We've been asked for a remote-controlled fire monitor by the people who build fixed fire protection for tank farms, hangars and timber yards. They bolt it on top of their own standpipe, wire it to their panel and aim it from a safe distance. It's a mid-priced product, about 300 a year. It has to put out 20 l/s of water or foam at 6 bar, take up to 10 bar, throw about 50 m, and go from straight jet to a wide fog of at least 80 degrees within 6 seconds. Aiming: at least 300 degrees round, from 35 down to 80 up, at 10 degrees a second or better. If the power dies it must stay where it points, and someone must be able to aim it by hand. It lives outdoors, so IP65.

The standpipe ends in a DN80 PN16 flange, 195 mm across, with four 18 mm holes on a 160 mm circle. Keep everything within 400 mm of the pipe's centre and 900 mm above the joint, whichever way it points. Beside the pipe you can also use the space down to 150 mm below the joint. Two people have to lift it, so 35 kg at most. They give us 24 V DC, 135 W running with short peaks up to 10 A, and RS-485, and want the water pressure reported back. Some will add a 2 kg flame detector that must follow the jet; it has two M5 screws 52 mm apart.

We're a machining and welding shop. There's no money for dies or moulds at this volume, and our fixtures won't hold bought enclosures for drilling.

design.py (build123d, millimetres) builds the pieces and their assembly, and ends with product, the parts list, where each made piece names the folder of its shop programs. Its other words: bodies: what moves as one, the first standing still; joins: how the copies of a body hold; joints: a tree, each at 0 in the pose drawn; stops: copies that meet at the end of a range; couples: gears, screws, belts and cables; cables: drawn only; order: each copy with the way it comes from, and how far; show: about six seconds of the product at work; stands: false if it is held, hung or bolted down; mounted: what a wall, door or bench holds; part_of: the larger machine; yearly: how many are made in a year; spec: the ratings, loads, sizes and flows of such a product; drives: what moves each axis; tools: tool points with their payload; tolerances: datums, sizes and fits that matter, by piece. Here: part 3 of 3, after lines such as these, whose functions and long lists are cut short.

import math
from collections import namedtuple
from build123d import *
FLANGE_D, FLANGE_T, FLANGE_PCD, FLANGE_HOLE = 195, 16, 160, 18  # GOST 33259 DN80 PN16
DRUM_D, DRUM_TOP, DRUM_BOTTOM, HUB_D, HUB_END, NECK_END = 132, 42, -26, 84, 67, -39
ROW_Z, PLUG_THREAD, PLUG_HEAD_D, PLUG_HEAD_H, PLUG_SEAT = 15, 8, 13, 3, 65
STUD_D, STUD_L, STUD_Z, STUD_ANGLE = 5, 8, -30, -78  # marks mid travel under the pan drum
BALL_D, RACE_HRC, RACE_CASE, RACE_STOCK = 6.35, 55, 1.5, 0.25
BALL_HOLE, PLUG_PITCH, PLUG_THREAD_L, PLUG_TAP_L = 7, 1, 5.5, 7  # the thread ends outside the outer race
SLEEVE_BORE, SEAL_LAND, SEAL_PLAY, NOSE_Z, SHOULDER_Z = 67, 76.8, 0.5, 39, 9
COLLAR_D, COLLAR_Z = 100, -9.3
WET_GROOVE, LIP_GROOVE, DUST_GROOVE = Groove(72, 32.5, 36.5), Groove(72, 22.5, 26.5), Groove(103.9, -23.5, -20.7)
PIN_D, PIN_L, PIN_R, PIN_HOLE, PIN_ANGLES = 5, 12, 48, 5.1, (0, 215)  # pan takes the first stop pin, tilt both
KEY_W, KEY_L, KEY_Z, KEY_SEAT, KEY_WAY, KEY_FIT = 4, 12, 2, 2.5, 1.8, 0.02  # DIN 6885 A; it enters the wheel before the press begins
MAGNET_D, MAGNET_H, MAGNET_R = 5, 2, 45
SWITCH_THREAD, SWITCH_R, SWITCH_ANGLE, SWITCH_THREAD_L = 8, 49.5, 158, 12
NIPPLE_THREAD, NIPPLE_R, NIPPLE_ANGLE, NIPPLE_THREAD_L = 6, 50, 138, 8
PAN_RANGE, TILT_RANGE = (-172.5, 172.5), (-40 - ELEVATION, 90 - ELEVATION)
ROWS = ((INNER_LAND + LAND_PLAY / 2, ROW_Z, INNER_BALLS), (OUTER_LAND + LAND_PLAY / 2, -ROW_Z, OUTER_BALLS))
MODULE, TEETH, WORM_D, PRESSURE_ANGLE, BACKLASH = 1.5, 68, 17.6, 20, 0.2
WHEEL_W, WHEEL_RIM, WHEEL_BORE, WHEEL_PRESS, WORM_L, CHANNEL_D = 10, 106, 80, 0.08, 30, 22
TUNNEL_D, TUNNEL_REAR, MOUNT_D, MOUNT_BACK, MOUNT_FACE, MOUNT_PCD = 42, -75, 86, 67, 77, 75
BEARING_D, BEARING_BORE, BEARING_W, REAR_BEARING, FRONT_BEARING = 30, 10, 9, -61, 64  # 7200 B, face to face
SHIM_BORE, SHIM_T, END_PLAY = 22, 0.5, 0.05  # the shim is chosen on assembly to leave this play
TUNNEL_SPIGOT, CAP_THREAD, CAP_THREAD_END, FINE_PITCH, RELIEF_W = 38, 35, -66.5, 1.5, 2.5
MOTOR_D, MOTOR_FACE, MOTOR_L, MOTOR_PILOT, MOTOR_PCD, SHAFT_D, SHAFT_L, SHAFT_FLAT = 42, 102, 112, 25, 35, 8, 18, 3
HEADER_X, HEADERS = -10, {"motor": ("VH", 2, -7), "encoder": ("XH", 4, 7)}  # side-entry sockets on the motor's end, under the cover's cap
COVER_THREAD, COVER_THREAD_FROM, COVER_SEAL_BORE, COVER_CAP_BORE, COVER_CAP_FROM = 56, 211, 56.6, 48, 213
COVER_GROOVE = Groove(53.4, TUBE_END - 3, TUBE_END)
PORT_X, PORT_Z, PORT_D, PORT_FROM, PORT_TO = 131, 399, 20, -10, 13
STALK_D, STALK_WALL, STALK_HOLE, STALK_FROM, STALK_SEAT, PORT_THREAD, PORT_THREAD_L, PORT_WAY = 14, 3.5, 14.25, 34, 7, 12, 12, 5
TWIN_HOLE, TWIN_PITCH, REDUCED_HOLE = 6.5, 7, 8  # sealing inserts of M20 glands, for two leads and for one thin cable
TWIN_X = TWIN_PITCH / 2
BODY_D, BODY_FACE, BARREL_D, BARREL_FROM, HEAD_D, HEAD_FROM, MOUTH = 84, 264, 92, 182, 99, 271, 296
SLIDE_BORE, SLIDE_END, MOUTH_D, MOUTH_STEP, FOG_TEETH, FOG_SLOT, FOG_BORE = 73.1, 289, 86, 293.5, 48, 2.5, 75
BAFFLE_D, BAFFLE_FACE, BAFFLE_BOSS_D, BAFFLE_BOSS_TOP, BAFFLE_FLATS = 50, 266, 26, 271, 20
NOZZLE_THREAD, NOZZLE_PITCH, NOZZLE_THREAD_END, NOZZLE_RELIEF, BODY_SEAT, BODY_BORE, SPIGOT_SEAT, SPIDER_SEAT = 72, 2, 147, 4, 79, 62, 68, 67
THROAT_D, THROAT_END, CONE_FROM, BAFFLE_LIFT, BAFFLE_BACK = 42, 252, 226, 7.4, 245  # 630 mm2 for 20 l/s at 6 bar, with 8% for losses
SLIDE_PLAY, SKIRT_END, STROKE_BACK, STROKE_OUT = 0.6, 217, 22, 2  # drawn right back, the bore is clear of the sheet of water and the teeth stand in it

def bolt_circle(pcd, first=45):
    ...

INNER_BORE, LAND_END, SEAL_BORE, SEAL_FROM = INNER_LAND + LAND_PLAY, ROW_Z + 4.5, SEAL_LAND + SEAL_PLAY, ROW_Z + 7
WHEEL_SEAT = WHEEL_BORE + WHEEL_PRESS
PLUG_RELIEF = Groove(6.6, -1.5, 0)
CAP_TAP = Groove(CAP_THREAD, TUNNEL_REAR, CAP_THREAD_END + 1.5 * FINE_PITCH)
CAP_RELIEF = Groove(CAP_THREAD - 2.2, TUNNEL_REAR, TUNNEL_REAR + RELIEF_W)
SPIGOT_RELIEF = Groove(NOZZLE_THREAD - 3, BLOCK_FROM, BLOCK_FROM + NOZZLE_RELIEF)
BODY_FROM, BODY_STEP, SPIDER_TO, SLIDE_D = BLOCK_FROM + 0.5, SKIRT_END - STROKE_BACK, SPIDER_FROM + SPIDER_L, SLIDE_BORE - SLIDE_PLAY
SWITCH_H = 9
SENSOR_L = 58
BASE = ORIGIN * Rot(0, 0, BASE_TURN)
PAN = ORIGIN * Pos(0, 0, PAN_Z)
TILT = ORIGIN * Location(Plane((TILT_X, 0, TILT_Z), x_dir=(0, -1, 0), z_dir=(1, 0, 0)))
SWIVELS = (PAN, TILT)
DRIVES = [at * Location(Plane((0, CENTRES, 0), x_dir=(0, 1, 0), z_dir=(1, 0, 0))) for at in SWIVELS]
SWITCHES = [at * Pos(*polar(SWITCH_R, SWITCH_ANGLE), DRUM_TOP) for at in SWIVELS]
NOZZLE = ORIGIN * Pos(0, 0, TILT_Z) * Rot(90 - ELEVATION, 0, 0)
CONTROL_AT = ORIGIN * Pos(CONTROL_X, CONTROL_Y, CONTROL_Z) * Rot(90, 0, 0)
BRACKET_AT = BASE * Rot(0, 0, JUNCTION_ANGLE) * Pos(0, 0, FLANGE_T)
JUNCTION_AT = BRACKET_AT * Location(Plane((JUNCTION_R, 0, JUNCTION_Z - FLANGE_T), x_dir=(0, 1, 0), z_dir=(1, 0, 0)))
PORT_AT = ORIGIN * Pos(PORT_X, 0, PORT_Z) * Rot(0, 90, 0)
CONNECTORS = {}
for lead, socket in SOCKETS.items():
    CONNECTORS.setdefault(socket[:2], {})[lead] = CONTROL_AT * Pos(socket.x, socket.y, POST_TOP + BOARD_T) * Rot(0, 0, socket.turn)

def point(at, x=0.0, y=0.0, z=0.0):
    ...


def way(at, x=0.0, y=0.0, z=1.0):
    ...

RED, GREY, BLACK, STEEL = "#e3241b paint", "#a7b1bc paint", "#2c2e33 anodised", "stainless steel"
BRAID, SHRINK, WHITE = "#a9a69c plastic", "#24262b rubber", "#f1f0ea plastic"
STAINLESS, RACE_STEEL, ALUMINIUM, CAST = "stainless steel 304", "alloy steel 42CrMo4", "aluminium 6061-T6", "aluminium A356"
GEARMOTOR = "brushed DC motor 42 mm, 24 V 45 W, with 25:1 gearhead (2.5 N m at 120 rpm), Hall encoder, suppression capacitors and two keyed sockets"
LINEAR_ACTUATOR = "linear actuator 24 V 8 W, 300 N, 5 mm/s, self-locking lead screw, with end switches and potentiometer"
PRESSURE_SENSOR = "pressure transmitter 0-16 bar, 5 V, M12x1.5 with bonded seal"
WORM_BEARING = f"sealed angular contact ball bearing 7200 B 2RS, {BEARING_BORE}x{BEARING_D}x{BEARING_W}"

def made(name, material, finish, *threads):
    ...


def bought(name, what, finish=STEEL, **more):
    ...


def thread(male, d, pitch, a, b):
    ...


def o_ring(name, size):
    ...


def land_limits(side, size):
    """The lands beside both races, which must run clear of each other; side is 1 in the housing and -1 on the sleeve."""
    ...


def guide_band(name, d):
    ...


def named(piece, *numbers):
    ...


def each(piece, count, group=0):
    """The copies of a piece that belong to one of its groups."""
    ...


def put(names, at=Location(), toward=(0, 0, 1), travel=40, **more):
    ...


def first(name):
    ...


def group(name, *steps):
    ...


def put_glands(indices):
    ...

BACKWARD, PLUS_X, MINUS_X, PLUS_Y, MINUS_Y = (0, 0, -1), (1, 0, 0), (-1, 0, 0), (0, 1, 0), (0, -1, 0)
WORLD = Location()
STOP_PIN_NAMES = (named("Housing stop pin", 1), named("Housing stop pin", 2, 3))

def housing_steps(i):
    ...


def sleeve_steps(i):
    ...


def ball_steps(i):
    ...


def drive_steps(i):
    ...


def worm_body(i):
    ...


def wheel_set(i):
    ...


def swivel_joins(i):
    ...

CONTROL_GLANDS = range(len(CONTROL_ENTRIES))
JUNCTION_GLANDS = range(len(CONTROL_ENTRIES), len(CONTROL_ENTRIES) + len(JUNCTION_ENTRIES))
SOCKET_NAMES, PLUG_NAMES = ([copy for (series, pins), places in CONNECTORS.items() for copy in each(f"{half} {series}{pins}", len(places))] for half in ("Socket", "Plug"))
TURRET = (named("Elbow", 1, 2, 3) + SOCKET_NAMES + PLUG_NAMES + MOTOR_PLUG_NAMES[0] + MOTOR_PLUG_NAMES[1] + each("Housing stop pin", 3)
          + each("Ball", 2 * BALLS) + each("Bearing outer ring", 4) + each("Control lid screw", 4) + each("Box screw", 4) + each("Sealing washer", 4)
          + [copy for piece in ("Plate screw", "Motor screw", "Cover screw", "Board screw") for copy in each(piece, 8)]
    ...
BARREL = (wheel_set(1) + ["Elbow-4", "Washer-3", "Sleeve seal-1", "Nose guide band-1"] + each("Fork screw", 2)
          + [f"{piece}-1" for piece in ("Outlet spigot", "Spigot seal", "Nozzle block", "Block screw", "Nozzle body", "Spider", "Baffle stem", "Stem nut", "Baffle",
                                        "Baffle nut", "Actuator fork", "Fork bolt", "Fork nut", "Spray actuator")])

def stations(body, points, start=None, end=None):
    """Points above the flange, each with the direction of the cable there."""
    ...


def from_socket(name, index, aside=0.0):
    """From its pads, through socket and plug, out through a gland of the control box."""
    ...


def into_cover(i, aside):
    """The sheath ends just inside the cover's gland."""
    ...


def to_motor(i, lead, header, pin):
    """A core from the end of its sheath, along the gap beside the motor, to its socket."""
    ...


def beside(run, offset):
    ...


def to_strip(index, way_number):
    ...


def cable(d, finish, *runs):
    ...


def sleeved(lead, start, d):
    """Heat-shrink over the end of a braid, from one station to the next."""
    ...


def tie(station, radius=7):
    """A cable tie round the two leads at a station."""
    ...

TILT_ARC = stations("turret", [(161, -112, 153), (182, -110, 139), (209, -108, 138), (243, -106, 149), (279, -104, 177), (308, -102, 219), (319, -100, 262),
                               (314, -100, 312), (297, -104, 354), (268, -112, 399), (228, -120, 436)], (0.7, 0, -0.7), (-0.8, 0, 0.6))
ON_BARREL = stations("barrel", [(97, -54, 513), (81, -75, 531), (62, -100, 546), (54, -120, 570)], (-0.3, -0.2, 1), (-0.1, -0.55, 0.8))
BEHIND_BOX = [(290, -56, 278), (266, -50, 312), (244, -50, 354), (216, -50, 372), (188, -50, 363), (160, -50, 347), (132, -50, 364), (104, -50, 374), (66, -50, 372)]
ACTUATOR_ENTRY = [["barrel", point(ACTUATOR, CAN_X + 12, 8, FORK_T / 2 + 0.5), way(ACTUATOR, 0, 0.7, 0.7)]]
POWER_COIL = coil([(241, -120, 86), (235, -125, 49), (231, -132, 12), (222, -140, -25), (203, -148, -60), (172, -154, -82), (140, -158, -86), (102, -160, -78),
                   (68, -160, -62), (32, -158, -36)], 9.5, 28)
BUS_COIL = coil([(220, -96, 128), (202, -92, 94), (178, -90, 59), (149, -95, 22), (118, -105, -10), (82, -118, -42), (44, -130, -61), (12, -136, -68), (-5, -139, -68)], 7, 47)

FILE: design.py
# Supply: 24 V DC, 5.5 A running and 7.7 A with all three drives at their limits, from the site through the terminal strip and the thick coil; the stop button on the remote panel cuts it.
# Rail 24 V, behind the 8 A slow fuse F1 and polarity guard Q1: the three bridges and, through the 0.5 A fuse F2, the flame detector. Rail 5 V, 0.5 A, from converter U1: controller, transceiver, encoders and sensors.
# Pan motor, 2.5 A, limited to 3.3 A: bridge U4, lead "pan motor". Its encoder and home switch: leads "pan encoder" and "pan home".
# Tilt motor, the same: bridge U5, lead "tilt motor". Its encoder and home switch: leads "tilt encoder" and "tilt home".
# Each home switch is an analogue input and the limit switch of both ends: the magnet's pole tells which. From any place, the axis homes by running to its lower end.
# Spray actuator, 0.4 A, limited to 1 A: bridge U6, lead "spray motor". Its potentiometer: analogue input, lead "spray position".
# Pressure transmitter: analogue input, lead "pressure". Commands: RS-485 transceiver U3, the thin coil.
# Flame detector, where one is fitted: supply, alarm contact and fault contact, a pair of pins each, socket "detector".
# Each lead is one sheath, with its cores drawn only inside the motor covers
LEADS = {
    "pan motor": cable(6.5, BRAID, from_socket("pan motor", 0), stations("turret", [(133, -108, 151), (152, -98, 136), (170, -76, 133), (162, -52, 146), (134, -36, 158)],
                                                                         (0.6, 0.2, -0.7), (-0.7, 0.7, 0.2)), into_cover(0, -TWIN_X)),
    "pan encoder": cable(5.5, BRAID, from_socket("pan encoder", 2), stations("turret", [(178, -108, 152), (178, -92, 135), (175, -68, 133), (162, -45, 143), (136, -32, 155)],
                                                                             (0, 0.3, -1), (-0.7, 0.7, 0.2)), into_cover(0, TWIN_X)),
    "tilt motor": cable(6.5, BRAID, from_socket("tilt motor", 1, TWIN_X), beside(TILT_ARC, 2.9), into_cover(1, -TWIN_X)),
    "tilt encoder": cable(5.5, BRAID, from_socket("tilt encoder", 1, -TWIN_X), beside(TILT_ARC, -3.3), into_cover(1, TWIN_X)),
    "power": cable(8.5, WHITE, from_socket("power", 3), stations("turret", [(205, -112, 140), (213, -114, 116), (232, -118, 99), *POWER_COIL], (0, 0, -1)),
                   stations("base", [(8, -153, -50)], (-1, 0.1, 0), (-1, 0.1, 0)), to_strip(12, 0)),
    "bus": cable(6, WHITE, from_socket("bus", 4), stations("turret", [(225, -108, 152), (216, -102, 137), *BUS_COIL], (-0.4, 0.2, -1)),
                 stations("base", [(-12, -150, -44)], (-0.3, -0.2, 1), (-0.3, -0.2, 1)), to_strip(11, 1)),
    "tilt home": cable(4.5, SHRINK, from_socket("tilt home", 5),
                       stations("turret", [(312, -116, 314), (326, -106, 292), (323, -84, 275), (303, -45, 274), (272, 5, 284), (254, 42, 322), (266, 44, 372), (282, 43, 420),
                                           (262, 44, 470), (222, 46, 492)], (0.8, 0.1, -0.6), (-1, 0, 0.2)), [["turret", point(SWITCHES[1], z=SWITCH_H), way(TILT, z=-1)]]),
    "spray motor": cable(6, BRAID, from_socket("spray motor", 6),
                         stations("turret", [(314, -107, 286), (313, -80, 272), *BEHIND_BOX, (44, -50, 395), (50, -50, 421), (72, -50, 442)], (0.6, 0.7, -0.4), (0.7, 0, 0.7)),
                         beside(ON_BARREL, -2.5), ACTUATOR_ENTRY),
    "pressure": cable(5, BRAID, from_socket("pressure", 7), stations("turret", [(303, -78, 341), (297, -60, 358), (270, -52, 378), (240, -26, 396)], (0.3, 0.9, 0.3), (-0.7, 0.6, 0.3)),
                      [["turret", point(PORT_AT, z=PORT_TO + SENSOR_L), way(PORT_AT, z=-1)]]),
    "pan home": cable(4.5, BRAID, from_socket("pan home", 8),
                      stations("turret", [(303, -78, 303), (294, -54, 290), (250, -42, 268), (160, -5, 252), (85, 45, 246), (20, 56, 246), (-24, 44, 246)], (0.3, 0.9, -0.3),
                               (-0.8, -0.6, 0)), [["turret", point(SWITCHES[0], z=SWITCH_H), way(PAN, z=-1)]]),
    "spray position": cable(4, SHRINK, from_socket("spray position", 9),
                            stations("turret", [(302, -78, 275), *[(x - 3, y + 4, z - 4) for x, y, z in BEHIND_BOX], (37, -47, 394), (36, -47, 422), (56, -46, 450)],
                                     (0.2, 1, -0.2), (0.7, 0, 0.7)),
                            beside(ON_BARREL, 3), ACTUATOR_ENTRY),
}
# two 0.75 mm2 cores and a flat four-core ribbon, taped along the cover's wall before it goes on, and plugged in through its open end
MOTOR_LEADS = [cable(d, finish, to_motor(i, LEADS[f"{axis} {use}"], HEADERS[use], pin)) for i, axis in enumerate(("pan", "tilt"))
               for use, pin, d, finish in (("motor", -0.5, 1.9, "red plastic"), ("motor", 0.5, 1.9, "black plastic"), ("encoder", 0, 1.2, "grey plastic"))]
SLEEVES = [sleeved(LEADS[name], start, LEADS[name]["d"] + 1.5) for name, start in (("pan motor", 2), ("pan encoder", 2), ("tilt motor", 2), ("tilt encoder", 2), ("tilt motor", -4),
                                                                                    ("tilt encoder", -4), ("spray motor", 2), ("spray motor", -2), ("pressure", 2))]
TIES = [tie(station) for station in [TILT_ARC[k] for k in (1, 4, 5, 8, 9)] + ON_BARREL[:1]]
CABLES = [*LEADS.values(), *MOTOR_LEADS, *SLEEVES, *TIES]

product = {
    "name": "Remote-controlled robotic fire monitor",
    "yearly": 300,
    "pieces": {
        **made("Inlet flange", STAINLESS, RED),
        **made("Riser", STAINLESS, RED),
        **made("Cross pipe", STAINLESS, RED),
        **made("Sensor stalk", STAINLESS, RED),
        **made("Sensor socket", STAINLESS, RED),
        **made("Swivel housing", RACE_STEEL, RED, *[thread(False, PLUG_THREAD, PLUG_PITCH, (0, -PLUG_SEAT, z), (0, PLUG_TAP_L - PLUG_SEAT, z)) for _, z, _ in ROWS]),
        **made("Swivel sleeve", RACE_STEEL, RED),
        **made("Worm wheel", "phosphor bronze", "bronze"),
        **made("Long ball plug", STAINLESS, STEEL, thread(True, PLUG_THREAD, PLUG_PITCH, PLUG_RELIEF.z0, -PLUG_THREAD_L)),
        **made("Short ball plug", STAINLESS, STEEL, thread(True, PLUG_THREAD, PLUG_PITCH, PLUG_RELIEF.z0, -PLUG_THREAD_L)),
        **made("Worm tunnel", STAINLESS, RED, thread(False, CAP_THREAD, FINE_PITCH, CAP_TAP.z0, CAP_TAP.z1)),
        **made("Motor flange", STAINLESS, RED),
        **made("Worm", "stainless steel 420", STEEL),
        **made("Worm cap", "stainless steel 303", STEEL, thread(True, CAP_THREAD, FINE_PITCH, CAP_RELIEF.z1, CAP_THREAD_END)),
        **made("Motor plate", ALUMINIUM, "aluminium"),
        **made("Coupling", "stainless steel 303", STEEL),
        **made("Cover gasket", "rubber NBR", "black rubber"),
        **made("Cover foot", ALUMINIUM, RED),
        **made("Cover tube", ALUMINIUM, RED, thread(False, COVER_THREAD, FINE_PITCH, COVER_THREAD_FROM, COVER_GROOVE.z0 - 1)),
        **made("Gland boss", ALUMINIUM, RED),
        **made("Cover cap", ALUMINIUM, RED, thread(True, COVER_THREAD, FINE_PITCH, COVER_CAP_FROM, COVER_GROOVE.z0)),
        **made("Box saddle", STAINLESS, RED),
        **made("Box plate", STAINLESS, RED),
        **made("Control box", CAST, GREY),
        **made("Control lid", CAST, GREY),
        **made("Controller board", "FR4", "green"),
        **made("Junction bracket", STAINLESS, RED),
        **made("Junction box", CAST, RED),
        **made("Junction lid", "aluminium 5052-H32", RED),
        **made("Outlet spigot", STAINLESS, RED, thread(True, NOZZLE_THREAD, NOZZLE_PITCH, SPIGOT_RELIEF.z1, NOZZLE_THREAD_END)),
        **made("Nozzle block", ALUMINIUM, BLACK),
        **made("Nozzle body", ALUMINIUM, BLACK, thread(False, NOZZLE_THREAD, NOZZLE_PITCH, BODY_FROM, NOZZLE_THREAD_END)),
        **made("Spider", ALUMINIUM, BLACK),
        **made("Baffle stem", "stainless steel 303", STEEL),
        **made("Baffle", ALUMINIUM, BLACK),
        **made("Nozzle sleeve", ALUMINIUM, BLACK),
        **made("Actuator fork", ALUMINIUM, BLACK),
        **bought("Elbow", "butt-weld elbow 90 deg, 76 x 3, R95, EN 10253-4", RED, material=STAINLESS),
        **bought("Flange bolt", "hexagon bolt M16, A2-70", material=STAINLESS, hosted=True, threads=[thread(True, 16, 2, 0, -FLANGE_T)]),  # two more come with the standpipe
        **bought("Ball", f"BALL {BALL_D}", material="stainless steel 420"),
        **bought("Housing stop pin", f"hardened dowel pin ISO 8734, {PIN_D}x{PIN_L}", material="stainless steel 420"),
        **bought("Wheel key", f"parallel key DIN 6885 A, {KEY_W}x{KEY_W}x{KEY_L}", material="stainless steel 316"),
        **bought("Index stud", f"weld stud ISO 13918 UT, {STUD_D}x{STUD_L}", RED, material=STAINLESS),
        **bought("Home magnet", f"MAGNET {MAGNET_D}x{MAGNET_H}", "nickel"),
        **bought("Home switch", "analogue Hall sensor M8x1, for both poles, 5 V, IP67", grams=15, material=STAINLESS, threads=[thread(True, SWITCH_THREAD, 1, 0, -SWITCH_THREAD_L)]),
        **bought("Grease nipple", "grease nipple DIN 71412 A M6", material=STAINLESS, threads=[thread(True, NIPPLE_THREAD, 1, 0, -5.5)]),
        **o_ring("Swivel seal", "71x3"), **o_ring("Dust seal", "103x2"), **o_ring("Cover seal", "53x2"), **o_ring("Spigot seal", "64x2"), **o_ring("Sleeve seal", "67x3"),
        **bought("Swivel lip ring", "piston U-ring 77x72x3.5", "black rubber", material="rubber NBR"),
        **guide_band("Nose guide band", SLIDE_BORE), **guide_band("Skirt guide band", BODY_D),
        **bought("Bearing inner ring", WORM_BEARING, grams=10, material="bearing steel 100Cr6"),
        **bought("Bearing outer ring", WORM_BEARING, grams=22, material="bearing steel 100Cr6"),
        **bought("Bearing shim", f"shim ring DIN 988, {SHIM_BORE}x{BEARING_D}x{SHIM_T}", material=STAINLESS),
        **bought("Shaft seal", "radial shaft seal 10x19x7", "black rubber", material="rubber NBR"),
        **bought("Motor seal", "radial shaft seal 14x30x7", "black rubber", material="rubber NBR"),
        **bought("Gearmotor", GEARMOTOR, grams=640, threads=[thread(False, 4, 0.7, (*at, 0), (*at, 8)) for at in bolt_circle(MOTOR_PCD)]),
        **bought("Gearmotor shaft", GEARMOTOR, grams=12),
        **bought("Spray actuator", LINEAR_ACTUATOR, "#b9bab8 paint", grams=650),
        **bought("Actuator rod", LINEAR_ACTUATOR, "aluminium", grams=70),
        **bought("Pressure sensor", PRESSURE_SENSOR, grams=40, material="stainless steel 316", threads=[thread(True, PORT_THREAD, FINE_PITCH, 0, -10), thread(True, 12, 1, 6, 16)]),
        **bought("Sensor plug", "M12 cable plug, 3 pins, with cable clamp", "black plastic", grams=25, threads=[thread(False, 12, 1, 6, 16.5)]),
        **bought("Terminal strip", "barrier terminal strip, 6 ways, 15 A", "black plastic", grams=45),
        **{name: piece for series, pins in CONNECTORS for half, what in (("Socket", "shrouded header"), ("Plug", "plug with crimp terminals")) for name, piece in
           bought(f"{half} {series}{pins}", f"JST {series} {what}, {pins} pins", WHITE, grams=1).items()},
        **bought("Thermal pad", "thermal gap pad, self-adhesive, 3 W/mK", "grey rubber", material="silicone"),
        **bought("Box vent", "membrane vent M12x1.5, IP68", "black plastic", grams=4, threads=[thread(True, 12, FINE_PITCH, 0, -6)]),
        **bought("Control lid seal", "silicone sealing cord 2 mm, 645 long", "white rubber", material="silicone"),
        **bought("Junction lid seal", "silicone sealing cord 2 mm, 355 long", "white rubber", material="silicone"),
        **{name: piece for size, grams in ((12, 12), (16, 20), (20, 32)) for name, piece in
           bought(f"Gland M{size}", f"cable gland M{size}x1.5, nickel-plated, IP68", "nickel", grams=grams, threads=[thread(True, size, FINE_PITCH, 0, -6)]).items()},
        **{name: piece for kind, insert in (("Twin", f"two-hole sealing insert for 2 cables of 5.2 to {TWIN_HOLE} mm"), ("Reducing", f"reducing insert for cable of 4 to {REDUCED_HOLE} mm"))
           for name, piece in bought(f"{kind} gland M20", f"cable gland M20x1.5, nickel-plated, IP68, with {insert}", "nickel", grams=32,
                                     threads=[thread(True, 20, FINE_PITCH, 0, -6)]).items()},
        **bought("Blind gland M16", "cable gland M16x1.5, nickel-plated, IP68, with blanking pin", "nickel", grams=20, threads=[thread(True, 16, FINE_PITCH, 0, -6)]),
        **bought("Plate screw", "ISO10642 M4x10"),

        **bought("Motor screw", "ISO4762 M4x30"),
        **bought("Coupling screw", "ISO4026 M4x5"),
        **bought("Cover screw", "ISO4762 M5x16"),
        **bought("Control lid screw", "ISO7045 M5x35"),
        **bought("Board screw", "ISO7045 M3x8"),
        **bought("Box screw", "ISO4762 M5x12"),
        **bought("Sealing washer", "bonded sealing washer M5, 5.7x10x1, with nitrile lip", material=STAINLESS),
        **bought("Junction screw", "ISO4762 M5x16"),
        **bought("Junction nut", "ISO4032 M5"),
        **bought("Bracket screw", "ISO4762 M6x16"),
        **bought("Junction lid screw", "ISO10642 M3x12"),
        **bought("Block screw", "ISO4026 M6x6"),
        **bought("Stem nut", "ISO7040 M8"),
        **bought("Washer", "ISO7089 M6"),
        **bought("Baffle nut", "DIN1587 M6"),
        **bought("Fork screw", "ISO4762 M4x12"),
        **bought("Fork bolt", "ISO7380 M6x35"),
        **bought("Fork nut", "ISO4035 M6"),
    },
    "bodies": {
        "base": ["Inlet flange-1", "Riser-1", "Index stud-1"] + wheel_set(0),
        "turret": TURRET,
        "barrel": BARREL,
        "sleeve": ["Nozzle sleeve-1", "Skirt guide band-1", "Actuator fork-2", "Fork bolt-2", "Fork nut-2", "Actuator rod-1"] + each("Fork screw", 2, 1),
        "pan worm": worm_body(0),
        "tilt worm": worm_body(1),
    },
    # All welds are TIG, on the alloy steel preheated and with 309L filler; their beads are not drawn
    # Set screws, nuts, ball plugs, worm caps, home switches and the nozzle's thread go in with thread sealant, which locks and seals them and is not listed
    "joins": [[a, b, "weld"] for a, b in (
        ("Riser-1", "Inlet flange-1"), ("Swivel sleeve-1", "Riser-1"), ("Elbow-1", "Swivel housing-1"), ("Cross pipe-1", "Elbow-1"), ("Elbow-2", "Cross pipe-1"),
        ("Elbow-3", "Elbow-2"), ("Swivel housing-2", "Elbow-3"), ("Sensor stalk-1", "Cross pipe-1"), ("Sensor socket-1", "Sensor stalk-1"),
        ("Box saddle-1", "Cross pipe-1"), ("Box saddle-2", "Cross pipe-1"), ("Box plate-1", "Box saddle-1"), ("Box plate-1", "Box saddle-2"),
        ("Elbow-4", "Swivel sleeve-2"), ("Outlet spigot-1", "Elbow-4"), ("Index stud-1", "Swivel sleeve-1"))] + swivel_joins(0) + swivel_joins(1) + [["Spider-1", "Nozzle body-1", "press"], ["Thermal pad-1", "Control box-1", "glue"]]
    + [[socket, "Controller board-1", "solder"] for socket in SOCKET_NAMES] + [[plug, socket, "snap"] for plug, socket in zip(PLUG_NAMES, SOCKET_NAMES)],
    # The home switches end pan and tilt; the wheel's lug meets a stop pin 1.5 degrees further on. Unpowered, the worms and the actuator's screw hold all three axes.
    "joints": [
        {"name": "pan", "type": "hinge", "on": "base", "moves": "turret", "at": point(PAN), "axis": [0, 0, 1], "range": list(PAN_RANGE)},
        {"name": "tilt", "type": "hinge", "on": "turret", "moves": "barrel", "at": point(TILT), "axis": [-1, 0, 0], "range": list(TILT_RANGE)},
        {"name": "spray", "type": "slide", "on": "barrel", "moves": "sleeve", "at": point(NOZZLE, z=SKIRT_END), "axis": way(NOZZLE), "range": [-STROKE_BACK, STROKE_OUT]},
        *[{"name": name, "type": "hinge", "on": "turret", "moves": name, "at": point(at), "axis": way(at)} for name, at in zip(("pan worm", "tilt worm"), DRIVES)],
    ],
    # the actuator's end switches cut it off just short of these
    "stops": [{"joint": "spray", "at": -STROKE_BACK, "between": ["Nozzle sleeve-1", "Nozzle body-1"]},
              {"joint": "spray", "at": STROKE_OUT, "between": ["Actuator rod-1", "Spray actuator-1"]}],
    "couples": [{"follows": f"{axis} worm", "drive": axis, "ratio": -TEETH, "between": [f"Worm-{n}", f"Worm wheel-{n}"]} for n, axis in ((1, "pan"), (2, "tilt"))],
    "drives": [*[{"joint": axis, "by": [f"Gearmotor-{n}", f"Gearmotor shaft-{n}"], "rated": 40, "peak": 65, "speed": 10} for n, axis in ((1, "pan"), (2, "tilt"))],
               {"joint": "spray", "by": ["Spray actuator-1", "Actuator rod-1"], "rated": 300, "peak": 450, "speed": 5}],
    "tools": [{"on": "Baffle-1", "at": point(NOZZLE, z=BAFFLE_FACE), "payload_kg": 2}],
    # Both races of a swivel ring are ground in one holding with its datum B: +-0.01 over gauge balls, within 0.02 of its axis, Ra 0.4.
    "tolerances": {
        "Worm tunnel": {"general": "ISO 2768-mK", "datums": [[TUNNEL_D / 2 - 1, 0, TUNNEL_REAR], [BEARING_D / 2, 0, REAR_BEARING + BEARING_W / 2]],
                        "features": [{"at": [BEARING_D / 2, 0, z + BEARING_W / 2], "size": "H7", "position": 0.04, "ra": 1.6} for z in (REAR_BEARING, FRONT_BEARING)]},
        "Swivel housing": {"general": "ISO 2768-mK", "datums": [[DRUM_D / 2 - 5, 0, DRUM_BOTTOM], [SEAL_BORE / 2, 0, WET_GROOVE.z1]],
                           "features": [{"at": [SEAL_BORE / 2, 0, WET_GROOVE.z1], "size": "H8", "ra": 0.4}, *land_limits(1, "H10")]},
        "Swivel sleeve": {"general": "ISO 2768-mK", "datums": [[COLLAR_D / 2 - 1, 0, -WHEEL_W / 2], [-WHEEL_SEAT / 2, 0, 0]],
                          "features": [{"at": [-WHEEL_SEAT / 2, 0, 0], "size": "js6", "ra": 0.8}, *land_limits(-1, "h10"),
                                       {"at": [SEAL_LAND / 2, 0, WET_GROOVE.z1 + 1], "size": "h9"}, {"at": [WET_GROOVE.d / 2, 0, WET_GROOVE.z0 + 1], "size": "h8"}]},
        "Worm wheel": {"general": "ISO 2768-mK", "datums": [[0, MAGNET_R, -WHEEL_W / 2], [-WHEEL_BORE / 2, 0, 0]], "features": [{"at": [-WHEEL_BORE / 2, 0, 0], "size": "H7", "ra": 1.6}]},
    },
    "cables": CABLES,
    # once welded, base, turret and barrel are hardened, ground, bored, pressure-tested and coated, and the leads are laid before lids and covers close; neither has a step
    "order": [
        first("Inlet flange-1"), put("Riser-1", travel=15), put("Swivel sleeve-1", travel=10), put("Index stud-1", PAN * Rot(0, 0, STUD_ANGLE), PLUS_X, 20), *sleeve_steps(0),
        *housing_steps(0), *housing_steps(1),
        group("box mount", first("Box plate-1"), put(each("Box saddle", 2), WORLD, PLUS_Y, 10)),
        group("turret", first("Cross pipe-1"), put("Elbow-1", WORLD, MINUS_X, 10), put("Elbow-2", WORLD, PLUS_X, 10), put("Elbow-3", travel=10),
              put("Sensor stalk-1", travel=10), put("Sensor socket-1", travel=10), put("@housing 1", WORLD, BACKWARD, 20), put("@housing 2", WORLD, MINUS_X, 20),
              put("@box mount", WORLD, MINUS_Y, 20), *[put(STOP_PIN_NAMES[i], SWIVELS[i], BACKWARD, 50) for i in (0, 1)]),
        put("@turret", travel=80), *ball_steps(0),
        group("barrel", first("Elbow-4"), put("Swivel sleeve-2", TILT, travel=10), put("Outlet spigot-1", NOZZLE, travel=10), *sleeve_steps(1)),
        put("@barrel", TILT, BACKWARD, 80), *ball_steps(1),
        *drive_steps(0), *drive_steps(1),
        put("Pressure sensor-1", PORT_AT, travel=14), put("Sensor plug-1", PORT_AT, travel=14),
        group("nozzle", first("Nozzle body-1"), put("Spider-1", NOZZLE, BACKWARD, 60), put("Baffle stem-1", NOZZLE, travel=125), put("Stem nut-1", NOZZLE, BACKWARD),
              put("Baffle-1", NOZZLE), put("Washer-3", NOZZLE, travel=12), put("Baffle nut-1", NOZZLE, travel=12), put("Nozzle block-1", NOZZLE, BACKWARD),
              put("Sleeve seal-1", NOZZLE, travel=40), put("Nose guide band-1", NOZZLE, travel=30)),
        group("sleeve", first("Nozzle sleeve-1"), put("Skirt guide band-1", NOZZLE, BACKWARD, 10)),
        put("Spigot seal-1", NOZZLE, travel=12), put("@nozzle", NOZZLE), put("Block screw-1", NOZZLE, MINUS_X, 12), put("@sleeve", NOZZLE, travel=110),
        put(each("Actuator fork", 2), NOZZLE, PLUS_Y, 10), put(each("Fork screw", 4), NOZZLE, PLUS_Y), put(["Spray actuator-1", "Actuator rod-1"], NOZZLE, PLUS_Y),
        put(each("Fork bolt", 2), NOZZLE, PLUS_X), put(each("Fork nut", 2), NOZZLE, MINUS_X, 10),
        group("control box", first("Control box-1"), put("Box vent-1", CONTROL_AT, BACKWARD, 12), *put_glands(CONTROL_GLANDS)),
        put("@control box", CONTROL_AT, travel=20), put(each("Sealing washer", 4), CONTROL_AT, travel=70), put(each("Box screw", 4), CONTROL_AT, travel=85),
        put("Thermal pad-1", CONTROL_AT, travel=70),
        group("board", first("Controller board-1"), put(SOCKET_NAMES, CONTROL_AT, travel=10)), put("@board", CONTROL_AT, travel=70),
        put(each("Board screw", 8), CONTROL_AT, travel=70), put(PLUG_NAMES, CONTROL_AT, travel=70),
        put("Control lid seal-1", CONTROL_AT, travel=10), put("Control lid-1", CONTROL_AT, travel=10),
        put(each("Control lid screw", 4), CONTROL_AT),
        put(each("Flange bolt", 2), travel=35), put("Junction bracket-1", BRACKET_AT, PLUS_X), put(each("Washer", 2), travel=10), put(each("Bracket screw", 2), travel=20),
        put("Junction box-1", JUNCTION_AT, travel=10), put(each("Sealing washer", 4, 1), JUNCTION_AT, travel=50), put(each("Junction screw", 4), JUNCTION_AT, travel=65),
        put(each("Junction nut", 4), JUNCTION_AT, BACKWARD, 8), put("Terminal strip-1", JUNCTION_AT, travel=45),
        put(named("Board screw", 9, 10), JUNCTION_AT, travel=50), *put_glands(JUNCTION_GLANDS), put("Junction lid seal-1", JUNCTION_AT, travel=10),
        put("Junction lid-1", JUNCTION_AT, travel=10), put(each("Junction lid screw", 4), JUNCTION_AT, travel=15),
    ],
    "show": [{"move": {"pan": 10, "tilt": 45, "spray": STROKE_OUT}, "seconds": 1.5}, {"move": {"pan": 65, "tilt": 30}, "seconds": 1.8},
             {"move": {"pan": 25, "tilt": -25}, "seconds": 1.3}, {"move": {"spray": -STROKE_BACK}, "seconds": 0.8}, {"move": {"pan": 0, "tilt": 0, "spray": 0}, "seconds": 1}],
    "stands": False,
    "mounted": ["Inlet flange-1"],
    "part_of": "fire main standpipe",
    "spec": {
        "grams": 29000,
        "volts": 24, "watts": 135, "ip": 65, "use": "outdoor, wet",
        "mates": [["Inlet flange-1", f"PCD {FLANGE_PCD}"]],
        "loads": [{"on": "Nozzle body-1", "newtons": 1260, "way": way(NOZZLE, *BACKWARD), "at": point(NOZZLE, z=THROAT_END)},
                  *[{"in": copy, "bar": 10} for copy in ("Riser-1", "Cross pipe-1", "Nozzle body-1")]],
        "flows": [{"of": "water", "bar": 10, "in": point(BASE, z=4), "out": point(NOZZLE, (BAFFLE_D + SLIDE_BORE) / 4, 0, MOUTH - 12), "bore": 4}],
    },
}
